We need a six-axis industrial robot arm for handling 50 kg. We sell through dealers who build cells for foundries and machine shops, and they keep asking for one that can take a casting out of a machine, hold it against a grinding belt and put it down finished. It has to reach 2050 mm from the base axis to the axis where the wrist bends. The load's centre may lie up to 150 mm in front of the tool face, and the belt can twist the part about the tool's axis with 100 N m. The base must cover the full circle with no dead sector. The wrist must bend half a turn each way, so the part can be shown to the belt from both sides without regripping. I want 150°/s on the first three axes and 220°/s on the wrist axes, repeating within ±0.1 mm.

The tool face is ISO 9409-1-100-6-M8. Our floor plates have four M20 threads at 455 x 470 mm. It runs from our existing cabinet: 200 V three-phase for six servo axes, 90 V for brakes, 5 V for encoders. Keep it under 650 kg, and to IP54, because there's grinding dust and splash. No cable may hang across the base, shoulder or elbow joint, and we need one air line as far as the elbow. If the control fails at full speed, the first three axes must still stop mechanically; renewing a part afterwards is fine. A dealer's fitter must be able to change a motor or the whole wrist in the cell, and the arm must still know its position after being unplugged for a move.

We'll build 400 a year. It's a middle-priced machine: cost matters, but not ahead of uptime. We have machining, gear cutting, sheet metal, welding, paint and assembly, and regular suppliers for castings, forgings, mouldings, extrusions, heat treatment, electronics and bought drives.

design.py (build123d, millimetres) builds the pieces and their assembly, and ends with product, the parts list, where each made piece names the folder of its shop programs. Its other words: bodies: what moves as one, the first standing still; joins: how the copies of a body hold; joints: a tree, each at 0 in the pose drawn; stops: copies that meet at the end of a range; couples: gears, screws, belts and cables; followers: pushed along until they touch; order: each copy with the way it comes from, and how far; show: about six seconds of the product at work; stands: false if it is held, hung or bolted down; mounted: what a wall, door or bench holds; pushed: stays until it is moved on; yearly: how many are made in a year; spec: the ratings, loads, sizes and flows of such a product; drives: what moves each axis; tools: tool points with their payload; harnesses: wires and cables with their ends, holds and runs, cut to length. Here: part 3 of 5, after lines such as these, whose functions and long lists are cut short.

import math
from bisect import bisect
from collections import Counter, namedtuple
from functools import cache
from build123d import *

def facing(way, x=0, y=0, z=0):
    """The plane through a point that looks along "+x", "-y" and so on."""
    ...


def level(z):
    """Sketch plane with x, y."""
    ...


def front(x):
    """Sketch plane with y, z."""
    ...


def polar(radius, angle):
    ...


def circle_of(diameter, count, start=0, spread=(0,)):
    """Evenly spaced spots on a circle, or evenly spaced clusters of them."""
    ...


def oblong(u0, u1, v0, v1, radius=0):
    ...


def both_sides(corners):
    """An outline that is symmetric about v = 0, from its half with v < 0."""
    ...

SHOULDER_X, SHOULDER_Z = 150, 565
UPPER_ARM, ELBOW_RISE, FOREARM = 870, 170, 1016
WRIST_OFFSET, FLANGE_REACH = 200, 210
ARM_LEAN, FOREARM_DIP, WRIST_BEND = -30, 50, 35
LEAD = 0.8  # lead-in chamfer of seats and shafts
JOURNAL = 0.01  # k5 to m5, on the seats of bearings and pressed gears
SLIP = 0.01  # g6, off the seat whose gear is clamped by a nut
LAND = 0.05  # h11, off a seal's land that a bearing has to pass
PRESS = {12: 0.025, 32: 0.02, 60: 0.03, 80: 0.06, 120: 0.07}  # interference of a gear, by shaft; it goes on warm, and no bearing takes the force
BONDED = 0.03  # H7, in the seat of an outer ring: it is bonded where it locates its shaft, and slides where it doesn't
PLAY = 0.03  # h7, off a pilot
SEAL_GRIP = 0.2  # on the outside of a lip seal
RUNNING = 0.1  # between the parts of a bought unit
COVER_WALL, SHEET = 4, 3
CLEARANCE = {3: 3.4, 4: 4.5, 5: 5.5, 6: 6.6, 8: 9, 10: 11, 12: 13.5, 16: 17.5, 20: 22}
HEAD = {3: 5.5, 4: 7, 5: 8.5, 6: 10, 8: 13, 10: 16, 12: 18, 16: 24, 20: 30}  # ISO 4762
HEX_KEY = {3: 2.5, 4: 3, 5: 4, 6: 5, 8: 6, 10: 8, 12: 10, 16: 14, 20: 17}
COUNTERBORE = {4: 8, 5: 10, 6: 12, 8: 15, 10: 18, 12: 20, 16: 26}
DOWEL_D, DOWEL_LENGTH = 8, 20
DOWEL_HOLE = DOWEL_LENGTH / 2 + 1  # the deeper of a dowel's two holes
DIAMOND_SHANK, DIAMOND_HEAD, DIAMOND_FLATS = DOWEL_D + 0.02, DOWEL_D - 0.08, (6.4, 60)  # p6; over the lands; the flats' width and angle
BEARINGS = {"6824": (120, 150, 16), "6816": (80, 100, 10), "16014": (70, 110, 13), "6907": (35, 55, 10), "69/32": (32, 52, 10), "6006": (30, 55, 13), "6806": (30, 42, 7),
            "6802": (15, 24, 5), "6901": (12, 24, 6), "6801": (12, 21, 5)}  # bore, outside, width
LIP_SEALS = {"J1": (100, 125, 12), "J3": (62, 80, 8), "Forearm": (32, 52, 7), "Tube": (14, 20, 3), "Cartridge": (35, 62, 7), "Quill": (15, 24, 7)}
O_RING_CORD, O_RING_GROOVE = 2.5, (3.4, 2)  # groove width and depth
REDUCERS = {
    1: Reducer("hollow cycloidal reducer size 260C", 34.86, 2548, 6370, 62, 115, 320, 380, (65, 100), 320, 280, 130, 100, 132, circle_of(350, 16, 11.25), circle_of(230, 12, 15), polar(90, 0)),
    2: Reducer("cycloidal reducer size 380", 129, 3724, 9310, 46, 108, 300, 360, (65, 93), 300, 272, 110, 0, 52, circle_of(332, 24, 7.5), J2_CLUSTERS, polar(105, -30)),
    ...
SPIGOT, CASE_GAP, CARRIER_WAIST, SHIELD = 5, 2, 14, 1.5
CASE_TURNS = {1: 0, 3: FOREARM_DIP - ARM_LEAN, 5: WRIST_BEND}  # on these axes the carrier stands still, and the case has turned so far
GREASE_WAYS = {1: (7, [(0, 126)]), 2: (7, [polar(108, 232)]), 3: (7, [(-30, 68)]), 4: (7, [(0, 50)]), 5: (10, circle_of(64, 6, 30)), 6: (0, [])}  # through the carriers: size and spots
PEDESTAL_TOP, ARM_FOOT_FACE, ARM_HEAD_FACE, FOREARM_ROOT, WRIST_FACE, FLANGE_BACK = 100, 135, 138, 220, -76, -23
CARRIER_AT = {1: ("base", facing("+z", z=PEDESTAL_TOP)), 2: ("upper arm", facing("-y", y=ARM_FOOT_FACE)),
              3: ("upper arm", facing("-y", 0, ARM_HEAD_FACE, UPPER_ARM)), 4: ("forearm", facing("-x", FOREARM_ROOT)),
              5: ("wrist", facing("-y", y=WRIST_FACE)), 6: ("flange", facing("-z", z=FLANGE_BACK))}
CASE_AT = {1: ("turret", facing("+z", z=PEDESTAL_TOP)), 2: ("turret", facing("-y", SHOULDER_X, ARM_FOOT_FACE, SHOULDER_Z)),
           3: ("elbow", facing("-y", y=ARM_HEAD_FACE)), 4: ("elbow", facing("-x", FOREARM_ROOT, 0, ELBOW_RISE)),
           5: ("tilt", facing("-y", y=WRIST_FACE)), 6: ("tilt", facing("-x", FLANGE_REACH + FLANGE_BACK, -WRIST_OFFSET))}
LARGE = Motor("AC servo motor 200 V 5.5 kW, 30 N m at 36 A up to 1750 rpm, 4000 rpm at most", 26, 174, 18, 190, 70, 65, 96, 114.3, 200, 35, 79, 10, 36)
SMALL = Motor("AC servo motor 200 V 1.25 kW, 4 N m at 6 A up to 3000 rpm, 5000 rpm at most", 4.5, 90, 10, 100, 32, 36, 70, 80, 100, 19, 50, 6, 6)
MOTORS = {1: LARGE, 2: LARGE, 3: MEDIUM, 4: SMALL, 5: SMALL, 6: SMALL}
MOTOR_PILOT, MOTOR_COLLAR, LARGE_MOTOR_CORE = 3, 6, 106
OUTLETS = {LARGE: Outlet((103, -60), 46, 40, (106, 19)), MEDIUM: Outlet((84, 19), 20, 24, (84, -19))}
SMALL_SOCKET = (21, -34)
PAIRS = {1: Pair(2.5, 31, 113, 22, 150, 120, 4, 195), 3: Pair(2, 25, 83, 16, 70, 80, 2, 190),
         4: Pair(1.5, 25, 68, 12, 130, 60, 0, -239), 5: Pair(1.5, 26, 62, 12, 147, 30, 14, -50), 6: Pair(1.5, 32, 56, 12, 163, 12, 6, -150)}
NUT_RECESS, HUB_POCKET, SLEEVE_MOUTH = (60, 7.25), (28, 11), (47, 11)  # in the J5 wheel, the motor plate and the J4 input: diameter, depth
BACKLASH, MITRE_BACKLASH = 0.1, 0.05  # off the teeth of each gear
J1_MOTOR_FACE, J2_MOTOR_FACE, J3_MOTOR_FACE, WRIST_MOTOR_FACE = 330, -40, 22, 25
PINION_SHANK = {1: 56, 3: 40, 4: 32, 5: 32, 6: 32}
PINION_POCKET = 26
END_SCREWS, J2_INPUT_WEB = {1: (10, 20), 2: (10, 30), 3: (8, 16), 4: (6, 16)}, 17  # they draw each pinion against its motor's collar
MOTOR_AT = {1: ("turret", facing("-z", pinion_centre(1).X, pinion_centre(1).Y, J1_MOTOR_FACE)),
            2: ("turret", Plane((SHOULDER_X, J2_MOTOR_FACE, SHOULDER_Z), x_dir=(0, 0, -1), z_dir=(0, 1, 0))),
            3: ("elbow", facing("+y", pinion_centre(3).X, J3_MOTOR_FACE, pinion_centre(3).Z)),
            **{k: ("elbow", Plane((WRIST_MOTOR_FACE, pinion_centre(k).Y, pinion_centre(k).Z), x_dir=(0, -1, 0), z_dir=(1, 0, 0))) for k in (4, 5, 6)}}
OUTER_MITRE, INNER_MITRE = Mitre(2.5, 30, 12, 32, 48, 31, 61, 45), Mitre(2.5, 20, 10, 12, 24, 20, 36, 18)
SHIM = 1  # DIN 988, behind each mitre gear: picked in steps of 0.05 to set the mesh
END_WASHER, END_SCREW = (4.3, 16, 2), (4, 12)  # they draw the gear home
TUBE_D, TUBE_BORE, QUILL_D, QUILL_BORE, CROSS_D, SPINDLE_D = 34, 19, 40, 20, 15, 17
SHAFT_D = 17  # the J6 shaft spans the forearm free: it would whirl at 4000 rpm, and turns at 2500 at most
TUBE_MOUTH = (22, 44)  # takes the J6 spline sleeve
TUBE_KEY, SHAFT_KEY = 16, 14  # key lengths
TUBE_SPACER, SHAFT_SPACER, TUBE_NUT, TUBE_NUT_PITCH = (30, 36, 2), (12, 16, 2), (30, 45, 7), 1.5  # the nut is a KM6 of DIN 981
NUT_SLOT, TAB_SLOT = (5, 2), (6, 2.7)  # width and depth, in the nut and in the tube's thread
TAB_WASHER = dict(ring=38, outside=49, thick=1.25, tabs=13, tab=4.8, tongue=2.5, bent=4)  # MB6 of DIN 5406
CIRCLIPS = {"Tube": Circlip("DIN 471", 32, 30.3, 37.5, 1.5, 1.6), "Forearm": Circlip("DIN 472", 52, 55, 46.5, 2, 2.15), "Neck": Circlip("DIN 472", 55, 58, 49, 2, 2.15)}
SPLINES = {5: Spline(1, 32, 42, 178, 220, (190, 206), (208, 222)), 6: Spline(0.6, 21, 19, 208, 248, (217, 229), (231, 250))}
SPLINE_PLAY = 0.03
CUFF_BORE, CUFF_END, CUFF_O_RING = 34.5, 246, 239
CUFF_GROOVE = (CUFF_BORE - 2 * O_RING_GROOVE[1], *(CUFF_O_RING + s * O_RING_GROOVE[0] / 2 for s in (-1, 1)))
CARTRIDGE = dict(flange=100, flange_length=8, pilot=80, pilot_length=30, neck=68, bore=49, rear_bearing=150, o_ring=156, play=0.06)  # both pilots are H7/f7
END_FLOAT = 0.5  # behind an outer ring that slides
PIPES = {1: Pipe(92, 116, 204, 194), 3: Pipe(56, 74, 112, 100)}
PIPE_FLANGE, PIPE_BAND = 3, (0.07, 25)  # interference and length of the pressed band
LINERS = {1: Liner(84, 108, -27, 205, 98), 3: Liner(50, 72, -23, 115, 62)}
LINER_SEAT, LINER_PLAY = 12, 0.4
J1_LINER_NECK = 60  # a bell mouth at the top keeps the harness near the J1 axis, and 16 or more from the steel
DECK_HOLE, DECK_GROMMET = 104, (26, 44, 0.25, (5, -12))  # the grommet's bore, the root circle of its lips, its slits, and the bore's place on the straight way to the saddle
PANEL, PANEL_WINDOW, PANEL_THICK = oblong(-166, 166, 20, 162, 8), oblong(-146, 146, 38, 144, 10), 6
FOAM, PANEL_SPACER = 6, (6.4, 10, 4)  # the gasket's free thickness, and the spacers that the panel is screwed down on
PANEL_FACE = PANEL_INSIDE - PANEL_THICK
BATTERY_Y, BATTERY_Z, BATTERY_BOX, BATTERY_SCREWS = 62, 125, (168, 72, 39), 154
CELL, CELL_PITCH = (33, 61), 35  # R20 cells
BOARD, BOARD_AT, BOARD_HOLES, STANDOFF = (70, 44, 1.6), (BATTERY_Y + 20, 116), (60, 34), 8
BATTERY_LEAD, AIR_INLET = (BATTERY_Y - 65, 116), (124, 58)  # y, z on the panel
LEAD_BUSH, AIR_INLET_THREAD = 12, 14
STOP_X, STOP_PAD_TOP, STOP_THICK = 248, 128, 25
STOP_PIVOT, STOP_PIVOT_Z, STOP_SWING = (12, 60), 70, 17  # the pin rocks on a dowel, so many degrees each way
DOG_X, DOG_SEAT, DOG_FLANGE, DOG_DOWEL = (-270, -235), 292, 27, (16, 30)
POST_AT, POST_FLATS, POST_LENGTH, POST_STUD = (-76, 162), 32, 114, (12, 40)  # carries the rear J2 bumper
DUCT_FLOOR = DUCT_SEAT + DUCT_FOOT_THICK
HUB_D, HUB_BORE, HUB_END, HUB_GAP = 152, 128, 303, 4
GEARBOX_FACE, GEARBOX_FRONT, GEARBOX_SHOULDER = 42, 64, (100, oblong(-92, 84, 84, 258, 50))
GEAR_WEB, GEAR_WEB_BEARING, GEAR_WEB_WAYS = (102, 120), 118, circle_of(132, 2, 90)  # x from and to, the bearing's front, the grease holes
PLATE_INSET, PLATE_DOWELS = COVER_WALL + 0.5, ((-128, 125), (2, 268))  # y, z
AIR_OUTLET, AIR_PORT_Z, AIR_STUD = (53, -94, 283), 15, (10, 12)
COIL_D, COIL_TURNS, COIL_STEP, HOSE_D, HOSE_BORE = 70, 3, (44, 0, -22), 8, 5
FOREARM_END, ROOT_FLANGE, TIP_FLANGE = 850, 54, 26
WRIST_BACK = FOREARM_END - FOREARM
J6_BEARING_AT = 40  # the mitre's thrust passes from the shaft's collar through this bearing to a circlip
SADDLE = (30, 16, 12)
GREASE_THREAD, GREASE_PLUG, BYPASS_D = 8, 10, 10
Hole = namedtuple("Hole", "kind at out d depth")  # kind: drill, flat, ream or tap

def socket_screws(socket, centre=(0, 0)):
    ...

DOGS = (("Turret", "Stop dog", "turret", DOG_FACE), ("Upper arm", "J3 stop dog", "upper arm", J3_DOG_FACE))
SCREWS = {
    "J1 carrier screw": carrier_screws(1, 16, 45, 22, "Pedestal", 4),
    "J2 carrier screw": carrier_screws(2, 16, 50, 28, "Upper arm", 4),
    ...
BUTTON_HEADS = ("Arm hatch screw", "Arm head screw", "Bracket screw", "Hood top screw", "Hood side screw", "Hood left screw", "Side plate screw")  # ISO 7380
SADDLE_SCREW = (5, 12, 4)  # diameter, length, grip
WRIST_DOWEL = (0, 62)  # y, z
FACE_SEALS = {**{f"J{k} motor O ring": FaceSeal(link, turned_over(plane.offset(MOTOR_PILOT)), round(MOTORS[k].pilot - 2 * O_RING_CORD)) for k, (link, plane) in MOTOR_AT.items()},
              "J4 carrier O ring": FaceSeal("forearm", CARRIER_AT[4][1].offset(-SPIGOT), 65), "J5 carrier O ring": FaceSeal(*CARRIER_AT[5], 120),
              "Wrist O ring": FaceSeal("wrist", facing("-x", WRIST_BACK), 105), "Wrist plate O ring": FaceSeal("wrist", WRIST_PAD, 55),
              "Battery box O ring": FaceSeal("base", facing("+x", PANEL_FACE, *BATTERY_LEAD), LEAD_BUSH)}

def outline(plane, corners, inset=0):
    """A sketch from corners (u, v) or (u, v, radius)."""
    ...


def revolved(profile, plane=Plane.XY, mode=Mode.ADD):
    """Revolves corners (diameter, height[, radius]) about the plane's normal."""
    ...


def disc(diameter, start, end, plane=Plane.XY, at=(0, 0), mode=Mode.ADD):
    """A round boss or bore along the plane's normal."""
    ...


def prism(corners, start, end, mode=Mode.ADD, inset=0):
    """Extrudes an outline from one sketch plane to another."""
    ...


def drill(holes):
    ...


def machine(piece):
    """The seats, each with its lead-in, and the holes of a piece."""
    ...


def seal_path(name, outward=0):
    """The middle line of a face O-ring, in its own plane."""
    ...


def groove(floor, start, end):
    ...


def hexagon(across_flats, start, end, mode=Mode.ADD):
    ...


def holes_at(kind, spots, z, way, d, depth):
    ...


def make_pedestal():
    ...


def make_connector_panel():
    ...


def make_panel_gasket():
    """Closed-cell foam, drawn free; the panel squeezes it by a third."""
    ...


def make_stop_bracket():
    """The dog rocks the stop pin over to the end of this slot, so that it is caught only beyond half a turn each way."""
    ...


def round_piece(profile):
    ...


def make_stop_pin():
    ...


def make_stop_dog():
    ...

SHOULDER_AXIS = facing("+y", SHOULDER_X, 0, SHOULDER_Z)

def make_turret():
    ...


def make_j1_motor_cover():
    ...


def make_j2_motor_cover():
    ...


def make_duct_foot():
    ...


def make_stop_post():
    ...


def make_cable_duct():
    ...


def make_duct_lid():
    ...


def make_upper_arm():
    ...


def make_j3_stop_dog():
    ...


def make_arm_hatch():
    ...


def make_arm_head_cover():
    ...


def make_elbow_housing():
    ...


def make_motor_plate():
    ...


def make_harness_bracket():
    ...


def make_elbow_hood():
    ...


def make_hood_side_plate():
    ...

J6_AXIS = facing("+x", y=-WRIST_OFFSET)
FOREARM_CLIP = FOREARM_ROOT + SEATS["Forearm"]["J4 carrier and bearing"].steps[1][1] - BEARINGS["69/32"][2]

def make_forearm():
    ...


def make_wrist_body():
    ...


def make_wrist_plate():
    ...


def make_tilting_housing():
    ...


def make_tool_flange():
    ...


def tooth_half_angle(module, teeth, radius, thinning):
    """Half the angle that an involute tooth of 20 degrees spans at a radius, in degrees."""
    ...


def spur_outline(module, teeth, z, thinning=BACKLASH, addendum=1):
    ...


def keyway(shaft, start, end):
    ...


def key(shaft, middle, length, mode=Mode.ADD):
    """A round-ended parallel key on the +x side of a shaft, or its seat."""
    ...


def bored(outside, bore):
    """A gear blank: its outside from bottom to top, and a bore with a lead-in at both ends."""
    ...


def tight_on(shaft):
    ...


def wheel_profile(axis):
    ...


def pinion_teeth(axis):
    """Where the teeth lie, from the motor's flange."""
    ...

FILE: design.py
def pinion_profile(axis):
    pair, motor, shank = PAIRS[axis], MOTORS[axis], PINION_SHANK[axis]
    (start, end), tip, floor = pinion_teeth(axis), pair.module * (pair.pinion + 2), motor.reach + 1
    nose = PINION_POCKET if end > floor else shank
    pocket = ((nose, end), (nose, floor)) if end != floor else ()
    return bored(((shank - 2, MOTOR_COLLAR), (shank, MOTOR_COLLAR + 1), (shank, start), (tip, start), (tip, end), *pocket), motor.shaft)


def spur_gear(profile, module, teeth, start, end, shaft):
    tip, root = module * (teeth + 2), module * (teeth - 3)
    with BuildPart() as part:
        extrude(spur_outline(module, teeth, start), end - start, dir=(0, 0, 1))
        disc(root, start, end, mode=Mode.SUBTRACT)
        revolved([(root if d == tip else d, z) for d, z in profile])
        keyway(shaft, -20, end + 20)
    return part.part


def make_wheel(axis):
    pair = PAIRS[axis]
    return spur_gear(wheel_profile(axis), pair.module, pair.wheel, 0, pair.width, pair.bore)


def make_pinion(axis):
    pair = PAIRS[axis]
    return spur_gear(pinion_profile(axis), pair.module, pair.pinion, *pinion_teeth(axis), MOTORS[axis].shaft)


def mitre_small_end(gear):
    """The size of the teeth at their small end, as a share of the large end."""
    return 1 - gear.face / (gear.module * gear.teeth / math.sqrt(2))


def mitre_profile(gear):
    pitch, small = gear.module * gear.teeth / 2, mitre_small_end(gear)
    up, down = gear.module / math.sqrt(2), (1.25 * gear.module + 1) / math.sqrt(2)
    bore = tight_on(gear.bore) if gear is INNER_MITRE else gear.bore
    tip, heel = (2 * (pitch + up), pitch - up), (2 * (pitch - down), pitch + down)
    return bored(((heel[0] * small, gear.front), (tip[0] * small, tip[1] * small), tip, heel, (gear.hub, heel[1]), (gear.hub, gear.back - 1), (gear.hub - 2, gear.back)), bore)


def mitre_gap(gear):
    """A tooth gap on the back cone: x is the height over the pitch point, y runs round the gear."""
    teeth = gear.teeth * math.sqrt(2)
    pitch = gear.module * teeth / 2

    def at(height, flank):
        radius = pitch + height * gear.module
        return Vector(*polar(radius, flank * (180 / teeth - tooth_half_angle(gear.module, teeth, radius, MITRE_BACKLASH)))) - Vector(pitch, 0)
    return Face(Wire([Edge.make_three_point_arc(at(1.3, -1), at(0.3, -1), at(-0.65, -1)), Edge.make_line(at(-0.65, -1), at(-0.95, -1)),
                      Edge.make_three_point_arc(at(-0.95, -1), (-1.3 * gear.module, 0), at(-0.95, 1)), Edge.make_line(at(-0.95, 1), at(-0.65, 1)),
                      Edge.make_three_point_arc(at(-0.65, 1), at(0.3, 1), at(1.3, 1)), Edge.make_line(at(1.3, 1), at(1.3, -1))]))


def make_mitre(gear):
    pitch = gear.module * gear.teeth / 2
    gap = Plane((pitch, 0, pitch), x_dir=(1, 0, -1), z_dir=(1, 0, 1)).location * mitre_gap(gear)
    cutter = Solid.make_loft([scale(gap, f, about=(0, 0, 0)).face().outer_wire() for f in (mitre_small_end(gear) - 0.05, 1.05)], ruled=True)
    with BuildPart() as part:
        revolved(mitre_profile(gear))
        with PolarLocations(0, gear.teeth, 180 / gear.teeth):
            add(cutter, mode=Mode.SUBTRACT)
        keyway(gear.bore, 0, gear.back)
    return part.part


# The wrist shafts run along z from the point where J4 and J5 meet. Each is located by one bearing, and the other lets it grow.
def width_of(size):
    return BEARINGS[size][2]


def journal(size):
    return BEARINGS[size][0] + JOURNAL


def housing(size):
    return BEARINGS[size][1] + BONDED


NOSE, NOSE_BEARING, QUILL_BEARING = INNER_MITRE.front + 1, INNER_MITRE.back + SHIM, OUTER_MITRE.back + SHIM
QUILL_END = SPLINES[5].stub[1]
QUILL_SEAL = QUILL_END - LIP_SEALS["Quill"][2]
SPINDLE_BEARING = QUILL_SEAL - 2 - width_of("6802")
CROSS_BEARING = WRIST_OFFSET - NOSE_BEARING - width_of("6901")
TUBE_CLIP = FOREARM - FOREARM_CLIP
TUBE_BEARING = TUBE_CLIP - width_of("69/32")
FOREARM_SEAL = FOREARM - FOREARM_ROOT - SPIGOT - O_RING_GROOVE[1]
TUBE_WHEEL, SHAFT_WHEEL = (FOREARM - FOREARM_ROOT + PAIRS[k].start for k in (5, 6))
TUBE_HUB, TUBE_THREAD = TUBE_WHEEL - PAIRS[5].hub, TUBE_WHEEL + PAIRS[5].width - NUT_RECESS[1]
WHEEL_BEARING = TUBE_HUB - TUBE_SPACER[2] - width_of("6806")
TUBE_END, SHAFT_HUB = SHAFT_WHEEL - SHAFT_SPACER[2], SHAFT_WHEEL + PAIRS[6].width + PAIRS[6].hub
SHAFT_BEARING = TUBE_END - width_of("6801")
TUBE_SEAL = SHAFT_BEARING - 3
MITRE_KEY, QUILL_KEY = INNER_MITRE.back - SHAFT_KEY / 2, OUTER_MITRE.back - TUBE_KEY / 2
Shaft = namedtuple("Shaft", "profile keys grooves splines tapped tab_slot", defaults=((), (), (), ()))  # keys: seat, middle, length; splines: the spline, from, to; tapped: the ends; tab_slot: from, to


def spline_tip(spline, end, sense):
    """The tip circle of a spline and its lead-in, toward the end of the shaft."""
    tip = spline.module * (spline.teeth + 2)
    return (tip, end - sense * 2 * spline.module), (tip - 3 * spline.module, end)


def relief(spline, start, end):
    """Room for the hob to run out."""
    return math.floor(spline.module * (spline.teeth - 2.5)), start, end


def bearing_pocket(size, mouth, floor, bore):
    """From the end of a hollow shaft inward."""
    return (housing(size) + 1, mouth), (housing(size), mouth + math.copysign(0.5, floor - mouth)), (housing(size), floor), (bore, floor)


def gear_end(size, end, bearing):
    """From the end of a shaft of the J6 train inward: one seat for the gear and the bearing."""
    seat, sense = journal(size), math.copysign(1, bearing - end)
    return (0, end), (seat - 1, end), (seat, end + sense / 2), (seat, bearing + sense * width_of(size))


def j5_quill():
    spline, seat, land, rear = SPLINES[5], OUTER_MITRE.bore + PRESS[OUTER_MITRE.bore], LIP_SEALS["Cartridge"][0] - LAND, CARTRIDGE["rear_bearing"]
    tip, shoulder = spline_tip(spline, QUILL_END, 1), QUILL_BEARING + width_of("6907")
    profile = ((seat - 1, NOSE_BEARING), (seat, NOSE_BEARING + 0.5), (seat, QUILL_BEARING), (journal("6907"), QUILL_BEARING), (journal("6907"), shoulder), (QUILL_D, shoulder),
               (QUILL_D, rear), (journal("6907"), rear), (journal("6907"), rear + width_of("6907")), (land, rear + width_of("6907") + 1), (land, spline.start - 1), (tip[0][0], spline.start), *tip,
               *bearing_pocket("6802", QUILL_END, SPINDLE_BEARING - END_FLOAT, QUILL_BORE), *bearing_pocket("6901", NOSE_BEARING, NOSE_BEARING + width_of("6901"), QUILL_BORE)[::-1])
    return Shaft(profile, [(OUTER_MITRE.bore, QUILL_KEY, TUBE_KEY)], [relief(spline, spline.start, spline.stub[0])], [(spline, *spline.stub)])


def j6_spindle():
    spline, land, nose, past = SPLINES[6], LIP_SEALS["Quill"][0] - LAND, gear_end("6901", NOSE, NOSE_BEARING), SPINDLE_BEARING + width_of("6802")
    tip = spline_tip(spline, spline.stub[1], 1)
    profile = (*nose, (SPINDLE_D, nose[-1][1]), (SPINDLE_D, SPINDLE_BEARING), (journal("6802"), SPINDLE_BEARING), (journal("6802"), past), (land, past + 1), (land, spline.start - 1),
               (tip[0][0], spline.start), *tip, (0, spline.stub[1]))
    return Shaft(profile, [(INNER_MITRE.bore, MITRE_KEY, SHAFT_KEY)], [relief(spline, spline.start, spline.stub[0])], [(spline, *spline.stub)], [(NOSE, -1)])


def j5_drive_tube():
    spline, seat, land, clip = SPLINES[5], PAIRS[5].bore - SLIP, LIP_SEALS["Forearm"][0] - LAND, CIRCLIPS["Tube"]
    (start, teeth), (_, seal, seal_width), (mouth, depth), crest = spline.shaft, LIP_SEALS["Tube"], TUBE_MOUTH, TUBE_NUT[0] - LAND
    profile = (*spline_tip(spline, start, -1)[::-1], (TUBE_D, TUBE_BEARING), (journal("69/32"), TUBE_BEARING), (journal("69/32"), TUBE_CLIP), (land, TUBE_CLIP + 1), (land, WHEEL_BEARING),
               (seat, WHEEL_BEARING), (seat, TUBE_THREAD - 1), (crest, TUBE_THREAD), (crest, TUBE_END - 1), (crest - 2, TUBE_END),
               *bearing_pocket("6801", TUBE_END, SHAFT_BEARING, seal), (seal, TUBE_SEAL - seal_width),
               (TUBE_BORE, TUBE_SEAL - seal_width), (TUBE_BORE, start + depth), (mouth, start + depth), (mouth, start + 1.5), (mouth + 3, start))
    grooves = [relief(spline, teeth, teeth + 12), CUFF_GROOVE, (clip.groove, TUBE_CLIP, TUBE_CLIP + clip.slot), (TUBE_NUT[0] - 2.3, TUBE_THREAD - 2.5, TUBE_THREAD)]
    middle = TUBE_HUB + TUBE_KEY / 2
    return Shaft(profile, [(PAIRS[5].bore, middle, TUBE_KEY)], grooves, [(spline, *spline.shaft)], tab_slot=(middle, TUBE_END + TAB_SLOT[0]))


def j6_drive_shaft():
    spline, land = SPLINES[6], LIP_SEALS["Tube"][0]
    start, teeth = spline.shaft
    tip = spline_tip(spline, start, -1)
    profile = ((0, start), *tip[::-1], (tip[0][0], teeth + 9), (SHAFT_D, teeth + 12), (SHAFT_D, TUBE_SEAL - 11), (land, TUBE_SEAL - 8), (land, SHAFT_BEARING), *gear_end("6801", SHAFT_HUB - 1, TUBE_END)[::-1])
    return Shaft(profile, [(PAIRS[6].bore, SHAFT_WHEEL + 1 + SHAFT_KEY / 2, SHAFT_KEY)], [relief(spline, teeth, teeth + 9)], [(spline, *spline.shaft)], [(SHAFT_HUB - 1, 1)])


def cross_shaft():
    half = (*gear_end("6901", NOSE, NOSE_BEARING), (CROSS_D, NOSE_BEARING + width_of("6901")))
    return Shaft((*half, *((d, WRIST_OFFSET - z) for d, z in half[::-1])), [(INNER_MITRE.bore, z, SHAFT_KEY) for z in (MITRE_KEY, WRIST_OFFSET - MITRE_KEY)], tapped=[(NOSE, -1), (WRIST_OFFSET - NOSE, 1)])


SHAFTS = {"J5 quill": j5_quill(), "J6 spindle": j6_spindle(), "J5 drive tube": j5_drive_tube(), "J6 drive shaft": j6_drive_shaft(), "Cross shaft": cross_shaft()}


def end_threads(ends, kind="tap"):
    return [Hole(kind, Vector(0, 0, z), Vector(0, 0, way), END_SCREW[0], END_SCREW[1] - 1) for z, way in ends]


def make_shaft(name):
    shaft = SHAFTS[name]
    with BuildPart() as part:
        revolved(shaft.profile, Plane.XY.rotated((0, 0, 180)))
        for cut in shaft.grooves:
            groove(*cut)
        for spline, start, end in shaft.splines:
            gaps = Face(Wire.make_circle(spline.sleeve / 2, level(start)), [spur_outline(spline.module, spline.teeth, start, SPLINE_PLAY, 1.1).outer_wire()])
            extrude(gaps, end - start, dir=(0, 0, 1), mode=Mode.SUBTRACT)
        for seat in shaft.keys:
            key(*seat, Mode.SUBTRACT)
        if shaft.tab_slot:
            (width, depth), crest = TAB_SLOT, TUBE_NUT[0] / 2
            prism(oblong(crest - depth, crest + 1, -width / 2, width / 2), *map(level, shaft.tab_slot), Mode.SUBTRACT)
        drill(end_threads(shaft.tapped))
    return part.part


def sleeve_profile(axis):
    s = SPLINES[axis]
    bore, lead = s.module * (s.teeth - 1), s.module
    end = CUFF_END if axis == 5 else s.end
    mouth = ((CUFF_BORE + 2, end), (CUFF_BORE, end - 3), (CUFF_BORE, s.end)) if axis == 5 else ((bore + 5 * lead, end),)
    return ((s.sleeve - 1, s.start), (s.sleeve, s.start + 0.5), (s.sleeve, end - 1), (s.sleeve - 2, end), *mouth, (bore, s.end - 2.5 * lead), (bore, s.start + 0.5), (bore + 1, s.start))


def sleeve_teeth(axis):
    s = SPLINES[axis]
    return spur_outline(s.module, s.teeth, s.start, 0, 1.2)


def make_spline_sleeve(axis):
    with BuildPart() as part:
        revolved(sleeve_profile(axis))
        extrude(sleeve_teeth(axis), SPLINES[axis].end - SPLINES[axis].start, dir=(0, 0, 1), mode=Mode.SUBTRACT)
    return part.part


def cartridge_profile():
    c, face, (_, seal, seal_width) = CARTRIDGE, -WRIST_BACK, LIP_SEALS["Cartridge"]
    end, pilot, flange = face + c["flange_length"], c["pilot"] - c["play"], c["flange"] - c["play"]
    return ((c["neck"] - 2, QUILL_BEARING), (c["neck"], QUILL_BEARING + 1), (c["neck"], face - c["pilot_length"] - 6), (pilot, face - c["pilot_length"]), (pilot, face), (flange, face),
            (flange, end - LEAD), (flange - 2 * LEAD, end), (seal + 1, end), (seal, end - 0.5), (seal, end - seal_width),
            *bearing_pocket("6907", end - seal_width, c["rear_bearing"] - END_FLOAT, c["bore"]), *bearing_pocket("6907", QUILL_BEARING, QUILL_BEARING + width_of("6907"), c["bore"])[::-1])


CARTRIDGE_GROOVE = (CARTRIDGE["pilot"] - 2 * O_RING_GROOVE[1], *(CARTRIDGE["o_ring"] + s * O_RING_GROOVE[0] / 2 for s in (-1, 1)))


def make_bearing_cartridge():
    """Carries the J5 quill and its lip seal, shuts the wrist's grease in, and is the pilot between forearm and wrist body."""
    with BuildPart() as part:
        revolved(cartridge_profile())
        groove(*CARTRIDGE_GROOVE)
        machine("Bearing cartridge")
    return part.part


def pipe_profile(axis):
    pipe, outside, start = PIPES[axis], REDUCERS[axis].bore, -SPIGOT - PIPE_FLANGE
    band, end = outside + PIPE_BAND[0], PIPE_BAND[1] - SPIGOT
    return ((pipe.bore + 4, start), (pipe.flange, start), (pipe.flange, -SPIGOT), (band, -SPIGOT), (band, end), (outside, end + 2), (outside, pipe.length - 2),
            (outside - 2, pipe.length), (pipe.bore + 2, pipe.length), (pipe.bore, pipe.length - 1), (pipe.bore, start + 2))


def make_cable_pipe(axis):
    return round_piece(pipe_profile(axis))


def liner_profile(axis):
    liner, outside = LINERS[axis], PIPES[axis].bore - LINER_PLAY
    under, over = LINER_PLAY - LINER_SEAT, -SPIGOT - PIPE_FLANGE
    mouth, far_mouth = (((outside - 2, z), (liner.bore + 1.5, z + 2 * way), (liner.bore, z + 6 * way)) for z, way in ((liner.start, 1), (liner.end, -1)))
    if axis == 1:
        far_mouth = (*((J1_LINER_NECK + wider, liner.end - down) for wider, down in ((20, 0), (8, 2), (2, 6), (0, 11), (0, 15), (4, 22))), (liner.bore, liner.end - 55))
    return ((outside, liner.start), (outside, under), (liner.collar, under), (liner.collar, over), (outside, over), (outside, liner.end - 1), (outside - 1, liner.end), *far_mouth, *mouth[::-1])


def make_pipe_liner(axis):
    """Keeps the harness off the steel and iron; both mouths are flared."""
    return round_piece(liner_profile(axis))


HUB_SEAL = (HUB_BORE + 2, HUB_D - 2)


def make_hub_seal():
    """Closed-cell foam, drawn free; the arm's hub squeezes it by a third."""
    return round_piece(oblong(*HUB_SEAL, 0, FOAM))


def make_deck_grommet():
    """Closed-cell foam, drawn free. It shuts the top of the J1 pipe, and the deck's bore closes its slit. Six soft lips wipe the harness and let it twist and swell."""
    bore, lips, slit, centre = DECK_GROMMET
    with BuildPart() as part:
        with BuildSketch():
            Circle(DECK_HOLE / 2 + 1)
            with Locations(centre):
                Circle(bore / 2, mode=Mode.SUBTRACT)
                Rectangle(DECK_HOLE, slit, align=(Align.MAX, Align.CENTER), mode=Mode.SUBTRACT)
                with PolarLocations(0, 3):
                    Rectangle(lips, slit, mode=Mode.SUBTRACT)
        extrude(amount=FOAM)
    return part.part


def make_battery_board():
    with BuildPart() as part:
        with BuildSketch():
            Rectangle(*BOARD[:2])
            with GridLocations(*BOARD_HOLES, 2, 2):
                Circle(1.6, mode=Mode.SUBTRACT)
        extrude(amount=BOARD[2])
    return part.part


# ======== Bought units ========

def slip_fit(seat):
    return seat - PLAY


def tapped_in(screws, spots, z, way):
    s = SCREWS[screws]
    return holes_at("flat", spots, z, way, s.d, s.length - s.washer - s.grip + 3)


def carrier_threads(axis):
    return [] if axis == 5 else tapped_in(f"J{axis} carrier screw", REDUCERS[axis].carrier_spots, 0, -1)


def main_bearings(unit, gap):
    """The carrier's two flanges take the case between them."""
    d, low, high = unit.carrier + 2 * gap, round(0.45 * unit.height) + gap, round(0.7 * unit.height) - gap
    return (d, low), (d - CARRIER_WAIST, low), (d - CARRIER_WAIST, high), (d, high), (d, unit.height)


def input_gear(unit, gap=0):
    d, low, high = unit.input + 2 * gap, round(0.62 * unit.height) - gap, round(0.85 * unit.height) + gap
    return (d, low), (d + 10, low), (d + 10, high), (d, high)


def o_ring_place(axis):
    unit = REDUCERS[axis]
    return unit.pilot - 2 * O_RING_GROOVE[1], unit.flange[1] + 5


def make_reducer_case(axis):
    unit = REDUCERS[axis]
    (start, end), (floor, middle), half = unit.flange, o_ring_place(axis), O_RING_GROOVE[0] / 2
    body = ((unit.body - 2, CASE_GAP), (unit.body, CASE_GAP + 1), (unit.body, start)) if unit.body < unit.rim else ()
    with BuildPart() as part:
        revolved(((unit.carrier + 2 * RUNNING, CASE_GAP), *body, (unit.rim - 2, start), (unit.rim, start + 1), (unit.rim, end), (slip_fit(unit.pilot), end),
                  (slip_fit(unit.pilot), unit.height - 1), (unit.pilot - 2, unit.height), *main_bearings(unit, RUNNING)[::-1]))
        revolved(oblong(floor, unit.pilot + 1, middle - half, middle + half), mode=Mode.SUBTRACT)
        if axis in CASE_TURNS:
            shield = unit.height + SHIELD
            revolved(((unit.carrier + 4, unit.height), (unit.pilot - 4, unit.height), (unit.pilot - 4, shield), (unit.input + 2, shield), (unit.input + 2, shield - 1), (unit.carrier + 4, shield - 1)))
            windows = [tuple(Vector(spot).rotate(Axis.Z, CASE_TURNS[axis]))[:2] for spot in (*unit.carrier_spots, *GREASE_WAYS[axis][1])]
            drill(holes_at("flat", windows, shield, 1, 16, 1))
        screw = SCREWS[f"J{axis} case screw"]
        drill(holes_at("flat", unit.rim_spots, end, 1, CLEARANCE[screw.d], end - start) + holes_at("flat", unit.rim_spots * bool(screw.sunk), start, -1, COUNTERBORE[screw.d], screw.sunk))
    return part.part


def make_reducer_carrier(axis):
    unit = REDUCERS[axis]
    gear = input_gear(unit, RUNNING)[::-1]
    if axis == 5:
        inside = ((gear[0][0], unit.height), *gear, (gear[0][0], -SPIGOT))
    elif axis == 2:  # its input gear comes and goes with the motor
        inside = ((gear[2][0], unit.height), gear[2], (0, gear[2][1]), (0, -SPIGOT))
    else:  # its input slides in from the motor's side
        inside = ((gear[0][0], unit.height), gear[3], (unit.bore, gear[3][1]), (unit.bore, -SPIGOT))
    with BuildPart() as part:
        revolved(((unit.spigot - 1, -SPIGOT), (slip_fit(unit.spigot), 0.5 - SPIGOT), (slip_fit(unit.spigot), 0), (unit.carrier, 0), *main_bearings(unit, 0), *inside))
        through = holes_at("flat", unit.carrier_spots, unit.height, 1, CLEARANCE[8], unit.height) + holes_at("flat", unit.carrier_spots, unit.height, 1, COUNTERBORE[8], 8)
        drill((carrier_threads(axis) or through) + holes_at("flat", [unit.dowel], 0, -1, DOWEL_D, DOWEL_LENGTH / 2))
        size, ways = GREASE_WAYS[axis]
        drill(holes_at("flat", ways, unit.height, 1, size, unit.height + SPIGOT))
    return part.part


J6_APEX = FLANGE_REACH + FLANGE_BACK
SLEEVE_BEARINGS = {1: "6824", 3: "6816"}


def input_threads(axis):
    return end_threads([(J6_APEX - NOSE, 1)], "flat") if axis == 6 else []


def web_journal():
    """The shoulder and the seat of the bearing on the J4 input sleeve."""
    sleeve, seat, start = REDUCERS[4].input, journal("16014"), FOREARM_ROOT - GEAR_WEB_BEARING
    end = start + width_of("16014")
    return (sleeve, start - 9), (seat + 6, start - 4), (seat + 6, start), (seat, start), (seat, end), (sleeve, end + 4)

def make_reducer_input(axis):
    """The input sleeve or shaft that comes with a reducer."""
    unit, gear = REDUCERS[axis], input_gear(REDUCERS[axis])
    tip = gear[0][1]
    toothed_end = ((unit.input - 2, tip), (unit.input, tip + 1))
    with BuildPart() as part:
        if axis == 2:
            end = ARM_FOOT_FACE - J2_MOTOR_FACE - MOTOR_COLLAR
            floor = end + MOTOR_COLLAR - LARGE.reach - 1
            revolved(((0, gear[0][1]), *gear[1:], (unit.input, end), (LARGE.shaft + 2, end), (LARGE.shaft, end - 1), (LARGE.shaft, floor), (0, floor)))
            disc(CLEARANCE[LARGE.tap], 0, floor, mode=Mode.SUBTRACT)
            disc(COUNTERBORE[LARGE.tap], 0, floor - J2_INPUT_WEB, mode=Mode.SUBTRACT)
            keyway(LARGE.shaft, floor, end)
        elif axis == 5:
            start, shoulder, end = (WRIST_FACE + z for z in (NOSE_BEARING, QUILL_BEARING, WRIST_OFFSET - NOSE_BEARING))
            seat = OUTER_MITRE.bore + PRESS[OUTER_MITRE.bore]
            revolved(((seat - 1, start), (seat, start + 0.5), (seat, shoulder), (unit.input, shoulder), *gear, (unit.input, end),
                      *bearing_pocket("6901", end, end - width_of("6901") - END_FLOAT, unit.bore), *bearing_pocket("6901", start, start + width_of("6901"), unit.bore)[::-1]))
            key(OUTER_MITRE.bore, WRIST_FACE + QUILL_KEY, TUBE_KEY, Mode.SUBTRACT)
        elif axis == 6:
            seat, width, nose = journal("6006"), width_of("6006"), INNER_MITRE.bore + JOURNAL
            bearing, shoulder, end = J6_APEX - J6_BEARING_AT, J6_APEX - NOSE_BEARING, J6_APEX - NOSE
            revolved(((0, tip), *toothed_end, (unit.input, bearing - width - 12), (seat, bearing - width), (seat, bearing),
                      (seat + 6, bearing), (seat + 6, shoulder), (nose, shoulder), (nose, end - 0.5), (nose - 1, end), (0, end)))
            key(INNER_MITRE.bore, J6_APEX - MITRE_KEY, SHAFT_KEY, Mode.SUBTRACT)
            drill(input_threads(axis))
        else:
            pair, bore = PAIRS[axis], unit.bore + (4 if axis in PIPES else 0)
            end, seat = pair.start + pair.width + pair.hub + (width_of(SLEEVE_BEARINGS[axis]) if axis in SLEEVE_BEARINGS else 0), pair.bore + JOURNAL
            mouth, step = SLEEVE_MOUTH[0], end - SLEEVE_MOUTH[1]
            inside = ((mouth, end), (mouth, step), *bearing_pocket("6806", step, step - width_of("6806") - END_FLOAT, bore)) if axis == 4 else ((bore, end),)
            revolved(((bore, tip), *toothed_end, *(web_journal() if axis == 4 else ()), (unit.input, pair.start), (seat, pair.start), (seat, end - 0.5), (seat - 1, end), *inside))
            key(pair.bore, pair.start + pair.width / 2, pair.width - 1)
    return part.part


def make_o_ring(floor):
    """Drawn free; its groove squeezes it by a fifth."""
    depth = O_RING_GROOVE[1]
    with BuildPart() as part:
        with BuildSketch(Plane.XZ):
            with Locations((floor / 2 + depth / 2, 0)):
                Circle(O_RING_CORD / 2)
        revolve(axis=Axis.Z)
    return part.part


def make_face_seal(name):
    path = seal_path(name)
    with BuildPart() as part:
        with BuildSketch(Plane(path @ 0, z_dir=path % 0)):
            Circle(O_RING_CORD / 2)
        sweep(path=path)
    return part.part


def octagon(half, corner):
    """A square whose corners are cut off at that distance from the middle."""
    cut = corner * math.sqrt(2) - half
    return both_sides(((-half, -cut, 3), (-cut, -half, 3), (cut, -half, 3), (half, -cut, 3)))


def motor_sockets(motor):
    """The mouths of the power and brake socket and of the encoder socket, looking out."""
    if motor is SMALL:
        return facing("+x", *SMALL_SOCKET, -motor.stator - 14), facing("+x", *SMALL_SOCKET, -motor.stator - motor.brake - 13)
    outlet = OUTLETS[motor]
    return facing("+z", *outlet.at, -motor.stator - outlet.back), facing("+z", *outlet.signal_at, 10 - motor.stator - motor.brake)


def brake_diameter(motor):
    return round(0.85 * motor.square)


def make_motor_stator(motor):
    half, shield, mouth = motor.square / 2, motor.plate + 4, motor_sockets(motor)[0]
    screw = SCREWS[f"J{[k for k in MOTORS if MOTORS[k] is motor][0]} motor screw"].d
    with BuildPart() as part:
        prism(octagon(half, motor.circle / 2 + screw + 2), level(-motor.plate), level(0))
        prism(octagon(half - 0.5, motor.circle / 2 - HEAD[screw] / 2 - 1.5), level(-motor.stator), level(-motor.plate))
        revolved(((0, 0), (slip_fit(motor.pilot), 0), (slip_fit(motor.pilot), MOTOR_PILOT - 0.5), (motor.pilot - 1, MOTOR_PILOT), (0, MOTOR_PILOT)))
        if motor is SMALL:
            prism(oblong(-14, 14, -44, -23, 2), level(-motor.stator - 25), level(2 - motor.stator))
            disc(19, -14, 0, mouth)
            disc(brake_diameter(motor) + 1, -motor.stator - 30, -motor.stator, mode=Mode.SUBTRACT)
        else:
            outlet = OUTLETS[motor]
            ray, out = Plane((0, 0, mouth.origin.Z), x_dir=(*outlet.at, 0), z_dir=(0, 0, 1)), math.hypot(*outlet.at)
            prism(oblong(half - 6, out, -11, 11), ray.offset(-24), ray.offset(-10))
            disc(outlet.d + 2, -24, -10, mouth)
            prism(oblong(half - 7, half + 2, -10, 10), ray.offset(-12), ray.offset(outlet.back + 4))
            disc(outlet.d, -12, 0, mouth)
        disc(motor.shaft + 6 + RUNNING, -motor.stator, MOTOR_PILOT, mode=Mode.SUBTRACT)
        disc(half + 11, shield - motor.stator - RUNNING, RUNNING - shield, mode=Mode.SUBTRACT)
        drill(holes_at("flat", circle_of(motor.circle, 4, 45), 0, 1, CLEARANCE[screw], motor.plate))
    return part.part


def rotor_threads(motor):
    return holes_at("flat", [(0, 0)], motor.reach, 1, motor.tap, 2.4 * motor.tap)


def make_motor_rotor(motor):
    journal, core, shield, tail = motor.shaft + 6, motor.square / 2 + 10, motor.plate + 4, -motor.stator - motor.brake
    with BuildPart() as part:
        revolved(((0, tail - 12), (10, tail - 12), (10, tail + 2), (journal, tail + 2), (journal, shield - motor.stator), (core, shield - motor.stator), (core, -shield), (journal, -shield),
                  (journal, MOTOR_COLLAR), (motor.shaft, MOTOR_COLLAR), (motor.shaft, motor.reach - 0.5), (motor.shaft - 1, motor.reach), (0, motor.reach)))
        key(motor.shaft, (MOTOR_COLLAR + motor.reach) / 2, motor.reach - MOTOR_COLLAR - 8)
        drill(rotor_threads(motor))
    return part.part


def make_motor_brake(motor):
    outside, bore, end = brake_diameter(motor), motor.shaft + 7, -motor.stator - motor.brake
    return round_piece(((bore, end), (outside, end, 6), (outside, -motor.stator), (bore, -motor.stator)))


def make_motor_encoder(motor):
    start, mouth = -motor.stator - motor.brake, motor_sockets(motor)[1]
    with BuildPart() as part:
        revolved(((0, start - motor.encoder), (motor.cap - 4, start - motor.encoder, 8), (motor.cap, start), (11, start), (11, start - 14), (0, start - 14)))
        if motor is SMALL:
            prism(oblong(-12, 14, -43, -23, 2), level(start - 23), level(start - 3))
        else:
            prism(oblong(20, mouth.origin.X + 11, mouth.origin.Y - 11, mouth.origin.Y + 11, 4), level(start - 20), level(start - 1))
        disc(14, -14, 0, mouth)
    return part.part


def make_inner_ring(size):
    bore, outside, width = BEARINGS[size]
    return round_piece(oblong(bore, round(bore + 0.32 * (outside - bore), 1), 0, width))


def make_outer_ring(size):
    bore, outside, width = BEARINGS[size]
    shield, ring = round(bore + 0.32 * (outside - bore), 1) + RUNNING, round(bore + 0.7 * (outside - bore), 1)
    return round_piece(((shield, 0.3), (ring, 0.3), (ring, 0), (outside, 0), (outside, width), (ring, width), (ring, width - 0.3), (shield, width - 0.3)))


def make_lip_seal(name):
    """Its open side, at z = 0, faces the grease."""
    bore, outside, width = LIP_SEALS[name]
    shape = ((0.2, 1), (-0.4 / (outside - bore), 0.25), (0.1, 0.1), (0.3, 0.1), (0.35, 0.7), (0.75, 0.7), (0.75, 0))  # shares of the section and the width
    return round_piece(((outside + SEAL_GRIP, 0), (outside + SEAL_GRIP, width), *((bore + u * (outside - bore), v * width) for u, v in shape)))


def make_circlip(name):
    clip = CIRCLIPS[name]
    with BuildPart() as part:
        revolved(oblong(*sorted((clip.groove, clip.free)), 0, clip.thick))
        prism(oblong(0, clip.seat, -clip.seat / 8, clip.seat / 8), level(0), level(clip.thick), Mode.SUBTRACT)
    return part.part


def make_tube_nut():
    bore, outside, thick = TUBE_NUT
    with BuildPart() as part:
        revolved(oblong(bore, outside, 0, thick))
        with PolarLocations(outside / 2, 4):
            Box(2 * NUT_SLOT[1], NUT_SLOT[0], 3 * thick, mode=Mode.SUBTRACT)
    return part.part


def make_tab_washer():
    """Its tongue lies in the tube's slot, and one tab is bent into a slot of the tightened nut."""
    w, (bore, nut, _) = TAB_WASHER, TUBE_NUT
    bend, half = nut / 2 - NUT_SLOT[1], w["tab"] / 2
    with BuildPart() as part:
        with BuildSketch():
            Circle(w["ring"] / 2)
            with PolarLocations(0, w["tabs"]):
                Rectangle(w["outside"] / 2, w["tab"], align=(Align.MIN, Align.CENTER))
            Circle(bore / 2, mode=Mode.SUBTRACT)
        extrude(amount=w["thick"])
        prism(oblong(bore / 2 - w["tongue"], bend, -half, half), level(0), level(w["thick"]))
        prism(oblong(bend, w["outside"], -half, half), level(0), level(w["thick"]), Mode.SUBTRACT)
        prism(oblong(bend, bend + w["thick"], -half, half), level(0), level(w["bent"]))
    return part.part


@cache
def make_screw(d, length):
    with BuildPart() as part:
        revolved(((0, -length), (d - 1.2, -length), (d, 0.6 - length), (d, 0), (HEAD[d], 0), (HEAD[d], 0.9 * d), (HEAD[d] - 0.18 * d, d), (0, d)))
        hexagon(HEX_KEY[d], 0.45 * d, d, Mode.SUBTRACT)
    return part.part


@cache
def make_button_screw(d, length):
    head, height = {5: 9.5, 6: 10.5}[d], 0.55 * d
    with BuildPart() as part:
        revolved(((0, -length), (d - 1.2, -length), (d, 0.6 - length), (d, 0), (head, 0), (head, 0.15 * height), (head - 1, 0.4 * height), (0.72 * d, height), (0, height)))
        hexagon(d - 2, 0.3 * height, height, Mode.SUBTRACT)
    return part.part


def make_stud(d, length):
    return round_piece(((0, -length), (d - 1.2, -length), (d, 0.6 - length), (d, -0.6), (d - 1.2, 0), (0, 0)))


def make_dowel(d=DOWEL_D, length=DOWEL_LENGTH):
    return round_piece(((0, 0), (0.8 * d, 0), (d, d / 10), (d, length - d / 10), (0.8 * d, length), (0, length)))


def make_diamond_pin():
    """A round shank from z = 0, and a head with its two lands on the y axis."""
    (width, angle), lead, middle = DIAMOND_FLATS, DOWEL_D - 2 * LEAD, DOWEL_LENGTH / 2
    apex = width / 2 / math.tan(math.radians(angle / 2))
    with BuildPart() as part:
        revolved(((0, middle), (DIAMOND_HEAD, middle), (DIAMOND_HEAD, DOWEL_LENGTH - LEAD), (lead, DOWEL_LENGTH), (0, DOWEL_LENGTH)))
        prism(((width / 2, 0), (0, apex), (-width / 2, 0), (0, -apex)), level(middle), level(DOWEL_LENGTH), Mode.INTERSECT)
        revolved(((0, 0), (lead, 0), (DIAMOND_SHANK, LEAD), (DIAMOND_SHANK, middle), (0, middle)))
    return part.part


def make_key(shaft, length):
    with BuildPart() as part:
        key(shaft, 0, length)
    return part.part


def make_washer(bore, outside, thick):
    return round_piece(oblong(bore, outside, 0, thick))


def make_grease_nipple():
    with BuildPart() as part:
        revolved(((0, -GREASE_THREAD), (GREASE_THREAD, -GREASE_THREAD), (GREASE_THREAD, 4), (4.5, 6), (4.5, 8), (7, 9.5, 1), (4, 12), (0, 12)))
        hexagon(10, 0, 4)
    return part.part


def make_bumper(size):
    return round_piece(((0, -size.stud), (size.thread, -size.stud), (size.thread, 0), (size.d, 0), (size.d, size.height, 4), (0, size.height)))


def make_saddle():
    width, length, height = SADDLE
    with BuildPart() as part:
        prism(oblong(-width / 2, width / 2, -length / 2, length / 2, 3), level(0), level(height))
        drill(holes_at("flat", [(0, 0)], height, 1, CLEARANCE[5], height) + holes_at("flat", [(0, 0)], height, 1, COUNTERBORE[5], height - SADDLE_SCREW[2]))
        prism(oblong(-3, 3, 8.5, 10.5), front(-width), front(width), Mode.SUBTRACT)
    return part.part


SOCKET_DEPTH = 21
FLAT_SEAL, SEAL_RECESS, AIR_SEAL_D = 1.5, 1.2, 17.5  # the seals that come with the sockets and the air inlet are drawn free


def socket_seal(socket, start, mode=Mode.ADD):
    half = socket.length / 2
    ring = outline(level(start), oblong(10 - half, half - 10, -20.5, 20.5, 4)) - outline(level(start), oblong(14 - half, half - 14, -17.5, 17.5, 2))
    extrude(ring, SEAL_RECESS - start, dir=(0, 0, 1), mode=mode)


def make_socket_gasket(socket):
    with BuildPart() as part:
        socket_seal(socket, SEAL_RECESS - FLAT_SEAL)
    return part.part


def make_panel_socket(socket):
    half = socket.length / 2
    with BuildPart() as part:
        prism(oblong(-half, half, -21.5, 21.5, 4), level(0), level(4))
        prism(oblong(10 - half, half - 10, -21, 21, 4), level(4), level(29))
        prism(oblong(13.5 - half, half - 13.5, -17.5, 17.5, 2), level(18), level(29), Mode.SUBTRACT)
        prism(oblong(15 - half, half - 15, -16.5, 16.5, 2), level(-SOCKET_DEPTH), level(0))
        socket_seal(socket, 0, Mode.SUBTRACT)
        with Locations((0, 0, 22)):
            with GridLocations(socket.pitch, socket.pitch, *socket.contacts):
                Box(0.4 * socket.pitch, 0.4 * socket.pitch, 8)
        for x in (28 - half, half - 28):
            disc(6, -25, 25, Plane.XZ, (x, 20))
        drill(holes_at("flat", socket_screws(socket), 4, 1, CLEARANCE[4], 4))
    return part.part


def battery_lid_threads():
    return tapped_in("Battery lid screw", [(u - BATTERY_Y, 0) for u, _ in SCREWS["Battery lid screw"].spots], BATTERY_BOX[2], 1)


BATTERY_PLAN = oblong(-BATTERY_BOX[0] / 2, BATTERY_BOX[0] / 2, -BATTERY_BOX[1] / 2, BATTERY_BOX[1] / 2, 6)


def make_battery_box():
    height, half = BATTERY_BOX[2], 1.5 * CELL_PITCH + CELL[0] / 2
    feet = [(u - BATTERY_Y, v + BATTERY_Z) for u, v in SCREWS["Battery box screw"].spots]
    bush = (BATTERY_LEAD[0] - BATTERY_Y, BATTERY_Z - BATTERY_LEAD[1])
    with BuildPart() as part:
        prism(BATTERY_PLAN, level(0), level(height))
        disc(LEAD_BUSH + 2 * O_RING_GROOVE[0], 0, O_RING_GROOVE[1], at=bush, mode=Mode.SUBTRACT)
        disc(LEAD_BUSH, -PANEL_THICK - 1, O_RING_GROOVE[1], at=bush)
        prism(oblong(-half, half, -CELL[1] / 2, CELL[1] / 2), level(height - CELL[0] / 2), level(height), Mode.SUBTRACT)
        for k in range(4):
            disc(CELL[0], -CELL[1] / 2, CELL[1] / 2, Plane.XZ, ((k - 1.5) * CELL_PITCH, height - CELL[0] / 2), Mode.SUBTRACT)
        drill(battery_lid_threads() + holes_at("flat", feet, height, 1, CLEARANCE[4], height) + holes_at("flat", feet, height, 1, COUNTERBORE[4], height - 4))
    return part.part


def make_battery_lid():
    with BuildPart() as part:
        prism(BATTERY_PLAN, level(0), level(SHEET))
        drill(holes_at("flat", [(h.at.X, h.at.Y) for h in battery_lid_threads()], SHEET, 1, CLEARANCE[4], SHEET))
    return part.part


def make_cell():
    return round_piece(((0, 0), (CELL[0], 0, 1), (CELL[0], CELL[1] - 1.5, 1), (9, CELL[1] - 1.5), (9, CELL[1]), (0, CELL[1])))


AIR_INLET_DEPTH, AIR_NUT, AIR_BLOCK = 18, (19, 7), (18, 24, 24)


def make_air_inlet():
    with BuildPart() as part:
        revolved(((4, -AIR_INLET_DEPTH), (AIR_INLET_THREAD, -AIR_INLET_DEPTH), (AIR_INLET_THREAD, 16), (6, 16), (6, 6), (4, 6)))
        hexagon(AIR_NUT[0], 0, 6)
        revolved(oblong(AIR_INLET_THREAD, AIR_SEAL_D, 0, SEAL_RECESS), mode=Mode.SUBTRACT)
        disc(4, -1, 7, mode=Mode.SUBTRACT)
    return part.part


def make_air_inlet_nut():
    with BuildPart() as part:
        hexagon(AIR_NUT[0], 0, AIR_NUT[1])
        disc(AIR_INLET_THREAD, 0, AIR_NUT[1], mode=Mode.SUBTRACT)
    return part.part


def make_air_outlet():
    width, length, height = AIR_BLOCK
    with BuildPart() as part:
        prism(oblong(-width / 2, width / 2, -length / 2, length / 2, 3), level(0), level(height))
        disc(AIR_STUD[0], -AIR_STUD[1], 0)
        disc(HOSE_D, 2, length / 2, facing("+y", z=AIR_PORT_Z), mode=Mode.SUBTRACT)
        disc(4, -length / 2, 2, facing("+y", z=AIR_PORT_Z), mode=Mode.SUBTRACT)
    return part.part


def make_air_hose():
    """A drawn-out coil, half a turn at a time."""
    start = Vector(0, AIR_BLOCK[1] / 2 + 2, AIR_PORT_Z)
    wall = Face(Wire.make_circle(HOSE_D / 2), [Wire.make_circle(HOSE_BORE / 2)])
    with BuildPart() as part:
        extrude(Plane(start, z_dir=(0, 1, 0)).location * wall, start.Y - 2, dir=(0, -1, 0))
        for k in range(2 * COIL_TURNS):
            heading = Vector(0, (-1) ** k, 0)
            across = Vector(COIL_STEP) / 2 + Vector(0, 0, heading.Y * COIL_D)
            revolve(Plane(start, z_dir=heading).location * wall, Axis(start + across / 2, heading.cross(across)), 180)
            start += across
    return part.part


def make_standoff():
    with BuildPart() as part:
        hexagon(5.5, 0, STANDOFF)
        disc(3, 1 - PANEL_THICK, 0)
        disc(3, 2, STANDOFF, mode=Mode.SUBTRACT)
    return part.part


# ======== The links in their pose ========

FRAME = {"base": Rot(0, 0, -90), "turret": Rot(0, 0, -90)}
FRAME["upper arm"] = FRAME["turret"] * Pos(SHOULDER_X, 0, SHOULDER_Z) * Rot(0, ARM_LEAN, 0)
FRAME["elbow"] = FRAME["upper arm"] * Pos(0, 0, UPPER_ARM) * Rot(0, FOREARM_DIP - ARM_LEAN, 0)
FRAME["forearm"] = FRAME["elbow"] * Pos(0, 0, ELBOW_RISE)
FRAME["wrist"] = FRAME["forearm"] * Pos(FOREARM, 0, 0)
FRAME["tilt"] = FRAME["wrist"] * Rot(0, WRIST_BEND, 0)
FRAME["flange"] = FRAME["tilt"] * J6_AXIS.offset(FLANGE_REACH).location


def placed(link, plane):
    return FRAME[link] * plane.location


def up(z):
    return Pos(0, 0, z)


FLIP = Rot(180, 0, 0)
CASE = {k: placed(*CASE_AT[k]) for k in REDUCERS}
CARRIER = {k: placed(*CARRIER_AT[k]) for k in REDUCERS}
STATOR = {k: placed(*MOTOR_AT[k]) for k in MOTORS}
WHEEL_TURN = {1: 0, 3: 0, 4: 0, 5: 0, 6: WRIST_BEND}  # bending J5 rolls the inner mitres and turns the J6 shaft
WHEEL = {k: CASE[min(k, 4)] * up(PAIRS[k].start) * Rot(0, 0, turn) for k, turn in WHEEL_TURN.items()}


def rotor_place(axis):
    """Turned so that the pinion's teeth lie in the wheel's gaps."""
    if axis == 2:
        return STATOR[2] * Rot(0, 0, -90)
    pair, motor = PAIRS[axis], MOTOR_AT[axis][1]
    turn = pair.toward + 180 + 180 / pair.pinion + (pair.toward - WHEEL_TURN[axis]) * pair.wheel / pair.pinion
    wheel = CASE_AT[min(axis, 4)][1]
    return placed(MOTOR_AT[axis][0], Plane(motor.origin, x_dir=wheel.from_local_coords(polar(1, turn)) - wheel.origin, z_dir=motor.z_dir))


ROTOR = {k: rotor_place(k) for k in MOTORS}
INPUT = {**CASE, 5: CARRIER[5] * Rot(0, 0, 180 / OUTER_MITRE.teeth)}
TUBE = placed("wrist", facing("-x"))
SHAFT = TUBE * Rot(0, 0, WRIST_BEND)
CROSS = placed("tilt", facing("-y")) * Rot(0, 0, 180 / INNER_MITRE.teeth)
OUTER_MITRES = (TUBE, INPUT[5] * up(WRIST_FACE))
INNER_MITRES = (SHAFT, CROSS, CROSS * up(WRIST_OFFSET) * FLIP, INPUT[6] * up(J6_APEX) * FLIP)
Bearing = namedtuple("Bearing", "place shaft housing slides", defaults=(False,))
BEARINGS_AT = {
    "6824": [Bearing(WHEEL[1] * up(PAIRS[1].width + PAIRS[1].hub), "J1 reducer input-1", "Turret-1")],
    "6816": [Bearing(WHEEL[3] * up(PAIRS[3].width + PAIRS[3].hub), "J3 reducer input-1", "Elbow housing-1")],
    "16014": [Bearing(CASE[4] * up(FOREARM_ROOT - GEAR_WEB_BEARING), "J4 reducer input-1", "Elbow housing-1")],
    "6907": [Bearing(TUBE * up(QUILL_BEARING), "J5 quill-1", "Bearing cartridge-1"), Bearing(TUBE * up(CARTRIDGE["rear_bearing"]), "J5 quill-1", "Bearing cartridge-1", True)],
    "69/32": [Bearing(TUBE * up(TUBE_BEARING), "J5 drive tube-1", "Forearm-1")],
    "6006": [Bearing(INNER_MITRES[3] * up(J6_BEARING_AT), "J6 reducer input-1", "Tilting housing-1")],
    "6806": [Bearing(TUBE * up(WHEEL_BEARING), "J5 drive tube-1", "J4 reducer input-1", True)],
    "6802": [Bearing(SHAFT * up(SPINDLE_BEARING), "J6 spindle-1", "J5 quill-1", True)],
    "6901": [Bearing(SHAFT * up(NOSE_BEARING), "J6 spindle-1", "J5 quill-1"), Bearing(CROSS * up(NOSE_BEARING), "Cross shaft-1", "J5 reducer input-1"),
             Bearing(CROSS * up(CROSS_BEARING), "Cross shaft-1", "J5 reducer input-1", True)],
    "6801": [Bearing(SHAFT * up(SHAFT_BEARING), "J6 drive shaft-1", "J5 drive tube-1")],
}
LIP_SEALS_AT = {"J1": (CASE[1] * up(PIPES[1].seal_at), "Turret-1"), "J3": (CASE[3] * up(PIPES[3].seal_at), "Elbow housing-1"),
                "Forearm": (TUBE * up(FOREARM_SEAL) * FLIP, "Forearm-1"), "Tube": (TUBE * up(TUBE_SEAL) * FLIP, "J5 drive tube-1"),
                "Cartridge": (TUBE * up(CARTRIDGE["flange_length"] - WRIST_BACK - LIP_SEALS["Cartridge"][2]), "Bearing cartridge-1"), "Quill": (TUBE * up(QUILL_SEAL), "J5 quill-1")}
GEAR_ENDS = [*(place * up(INNER_MITRE.front) * FLIP for place in INNER_MITRES), SHAFT * up(SHAFT_HUB)]
STOP_AXIS = placed("base", facing("+x", STOP_X, 0, STOP_PIVOT_Z))
POST = FRAME["turret"] * Pos(*POST_AT, DUCT_FLOOR)


def diamond_places():
    """The pins of the six carriers, the wrist flange and the motor plate, each with its x axis toward the pilot or round dowel beside it."""
    def pressed(link, face, spot, depth, beside=(0, 0)):
        return placed(link, face) * Plane((*spot, -depth), x_dir=Vector(beside) - Vector(spot), z_dir=(0, 0, 1)).location
    first, second = ((y, -z) for y, z in PLATE_DOWELS)
    return [*(pressed(*CARRIER_AT[k], unit.dowel, DOWEL_HOLE) for k, unit in REDUCERS.items()), pressed("forearm", facing("+x", FOREARM_END), WRIST_DOWEL, DOWEL_LENGTH / 2),
            pressed("elbow", facing("-x", GEARBOX_FACE), second, DOWEL_LENGTH / 2, first)]


def on_panel(y, z):
    return placed("base", facing("-x", PANEL_FACE, y, z))


def each(places, piece):
    return [place * piece for place in places]


def screw_places(name, below=0):
    s = SCREWS[name]
    return [placed(s.link, s.plane) * Pos(*spot, -below) for spot in s.spots]


def screws(name):
    return each(screw_places(name, -SCREWS[name].washer), (make_button_screw if name in BUTTON_HEADS else make_screw)(SCREWS[name].d, SCREWS[name].length))


def face_seal(name):
    link, plane, _ = FACE_SEALS[name]
    return placed(link, plane) * up(-O_RING_GROOVE[1] / 2) * make_face_seal(name)


def lip_seal(name):
    return LIP_SEALS_AT[name][0] * make_lip_seal(name)


def keys(gear, places, wheel_place, name):
    """One size of key under the mitre gears of a train and under its wheel."""
    (seat, middle, length), = SHAFTS[name].keys
    return each([*(place * Pos((gear.bore - seat) / 2, 0, gear.back - length / 2) for place in places), wheel_place * up(middle)], make_key(seat, length))


def shims(gear, places):
    return each([place * up(gear.back) for place in places], make_washer(gear.bore + RUNNING, gear.shim, SHIM))


def rings(size, make):
    return each([b.place for b in BEARINGS_AT[size]], make(size))


def shaft_ends(axes, above=0):
    return [ROTOR[k] * up(MOTORS[k].reach + 1 + above) for k in axes]


LARGE_AXES, SMALL_AXES = (1, 2), (4, 5, 6)

if __name__ == "__main__":
    assembly = Compound(children=[
        FRAME["base"] * make_pedestal(),  # Pedestal-1
        FRAME["base"] * make_connector_panel(),  # Connector panel-1
        FRAME["base"] * make_panel_gasket(),  # Panel gasket-1
        FRAME["base"] * make_stop_bracket(),  # Stop bracket-1
        FRAME["turret"] * make_turret(),  # Turret-1
        FRAME["turret"] * make_stop_dog(),  # Stop dog-1
        FRAME["turret"] * make_j1_motor_cover(),  # J1 motor cover-1
        FRAME["turret"] * make_j2_motor_cover(),  # J2 motor cover-1
        FRAME["turret"] * make_duct_foot(),  # Duct foot-1
        FRAME["turret"] * make_cable_duct(),  # Cable duct-1
        FRAME["turret"] * make_duct_lid(),  # Duct lid-1
        FRAME["upper arm"] * make_upper_arm(),  # Upper arm-1
        FRAME["upper arm"] * make_j3_stop_dog(),  # J3 stop dog-1
        FRAME["upper arm"] * make_arm_hatch(),  # Arm hatch-1
        FRAME["upper arm"] * make_arm_head_cover(),  # Arm head cover-1
        FRAME["elbow"] * make_elbow_housing(),  # Elbow housing-1
        FRAME["elbow"] * make_motor_plate(),  # Motor plate-1
        FRAME["elbow"] * make_harness_bracket(),  # Harness bracket-1
        FRAME["elbow"] * make_elbow_hood(),  # Elbow hood-1
        FRAME["elbow"] * make_hood_side_plate(),  # Hood side plate-1
        FRAME["forearm"] * make_forearm(),  # Forearm-1
        FRAME["wrist"] * make_wrist_body(),  # Wrist body-1
        FRAME["wrist"] * make_wrist_plate(),  # Wrist plate-1
        FRAME["tilt"] * make_tilting_housing(),  # Tilting housing-1
        FRAME["flange"] * make_tool_flange(),  # Tool flange-1
        FRAME["base"] * Pos(STOP_X, 0, STOP_PIVOT_Z) * make_stop_pin(),  # Stop pin-1
        STOP_AXIS * up(-STOP_PIVOT[1] / 2) * make_dowel(*STOP_PIVOT),  # Stop pivot-1
        *each([placed(link, plane) * up(-DOG_DOWEL[1] / 2) for _, _, link, plane in DOGS], make_dowel(*DOG_DOWEL)),  # Dog dowel
        placed("turret", SHOULDER_AXIS) * up(HUB_END + HUB_GAP - FOAM) * make_hub_seal(),  # Hub seal-1
        CASE[1] * up(PIPES[1].seal_at + LIP_SEALS["J1"][2]) * make_deck_grommet(),  # Deck grommet-1
        POST * make_stop_post(),  # Stop post-1
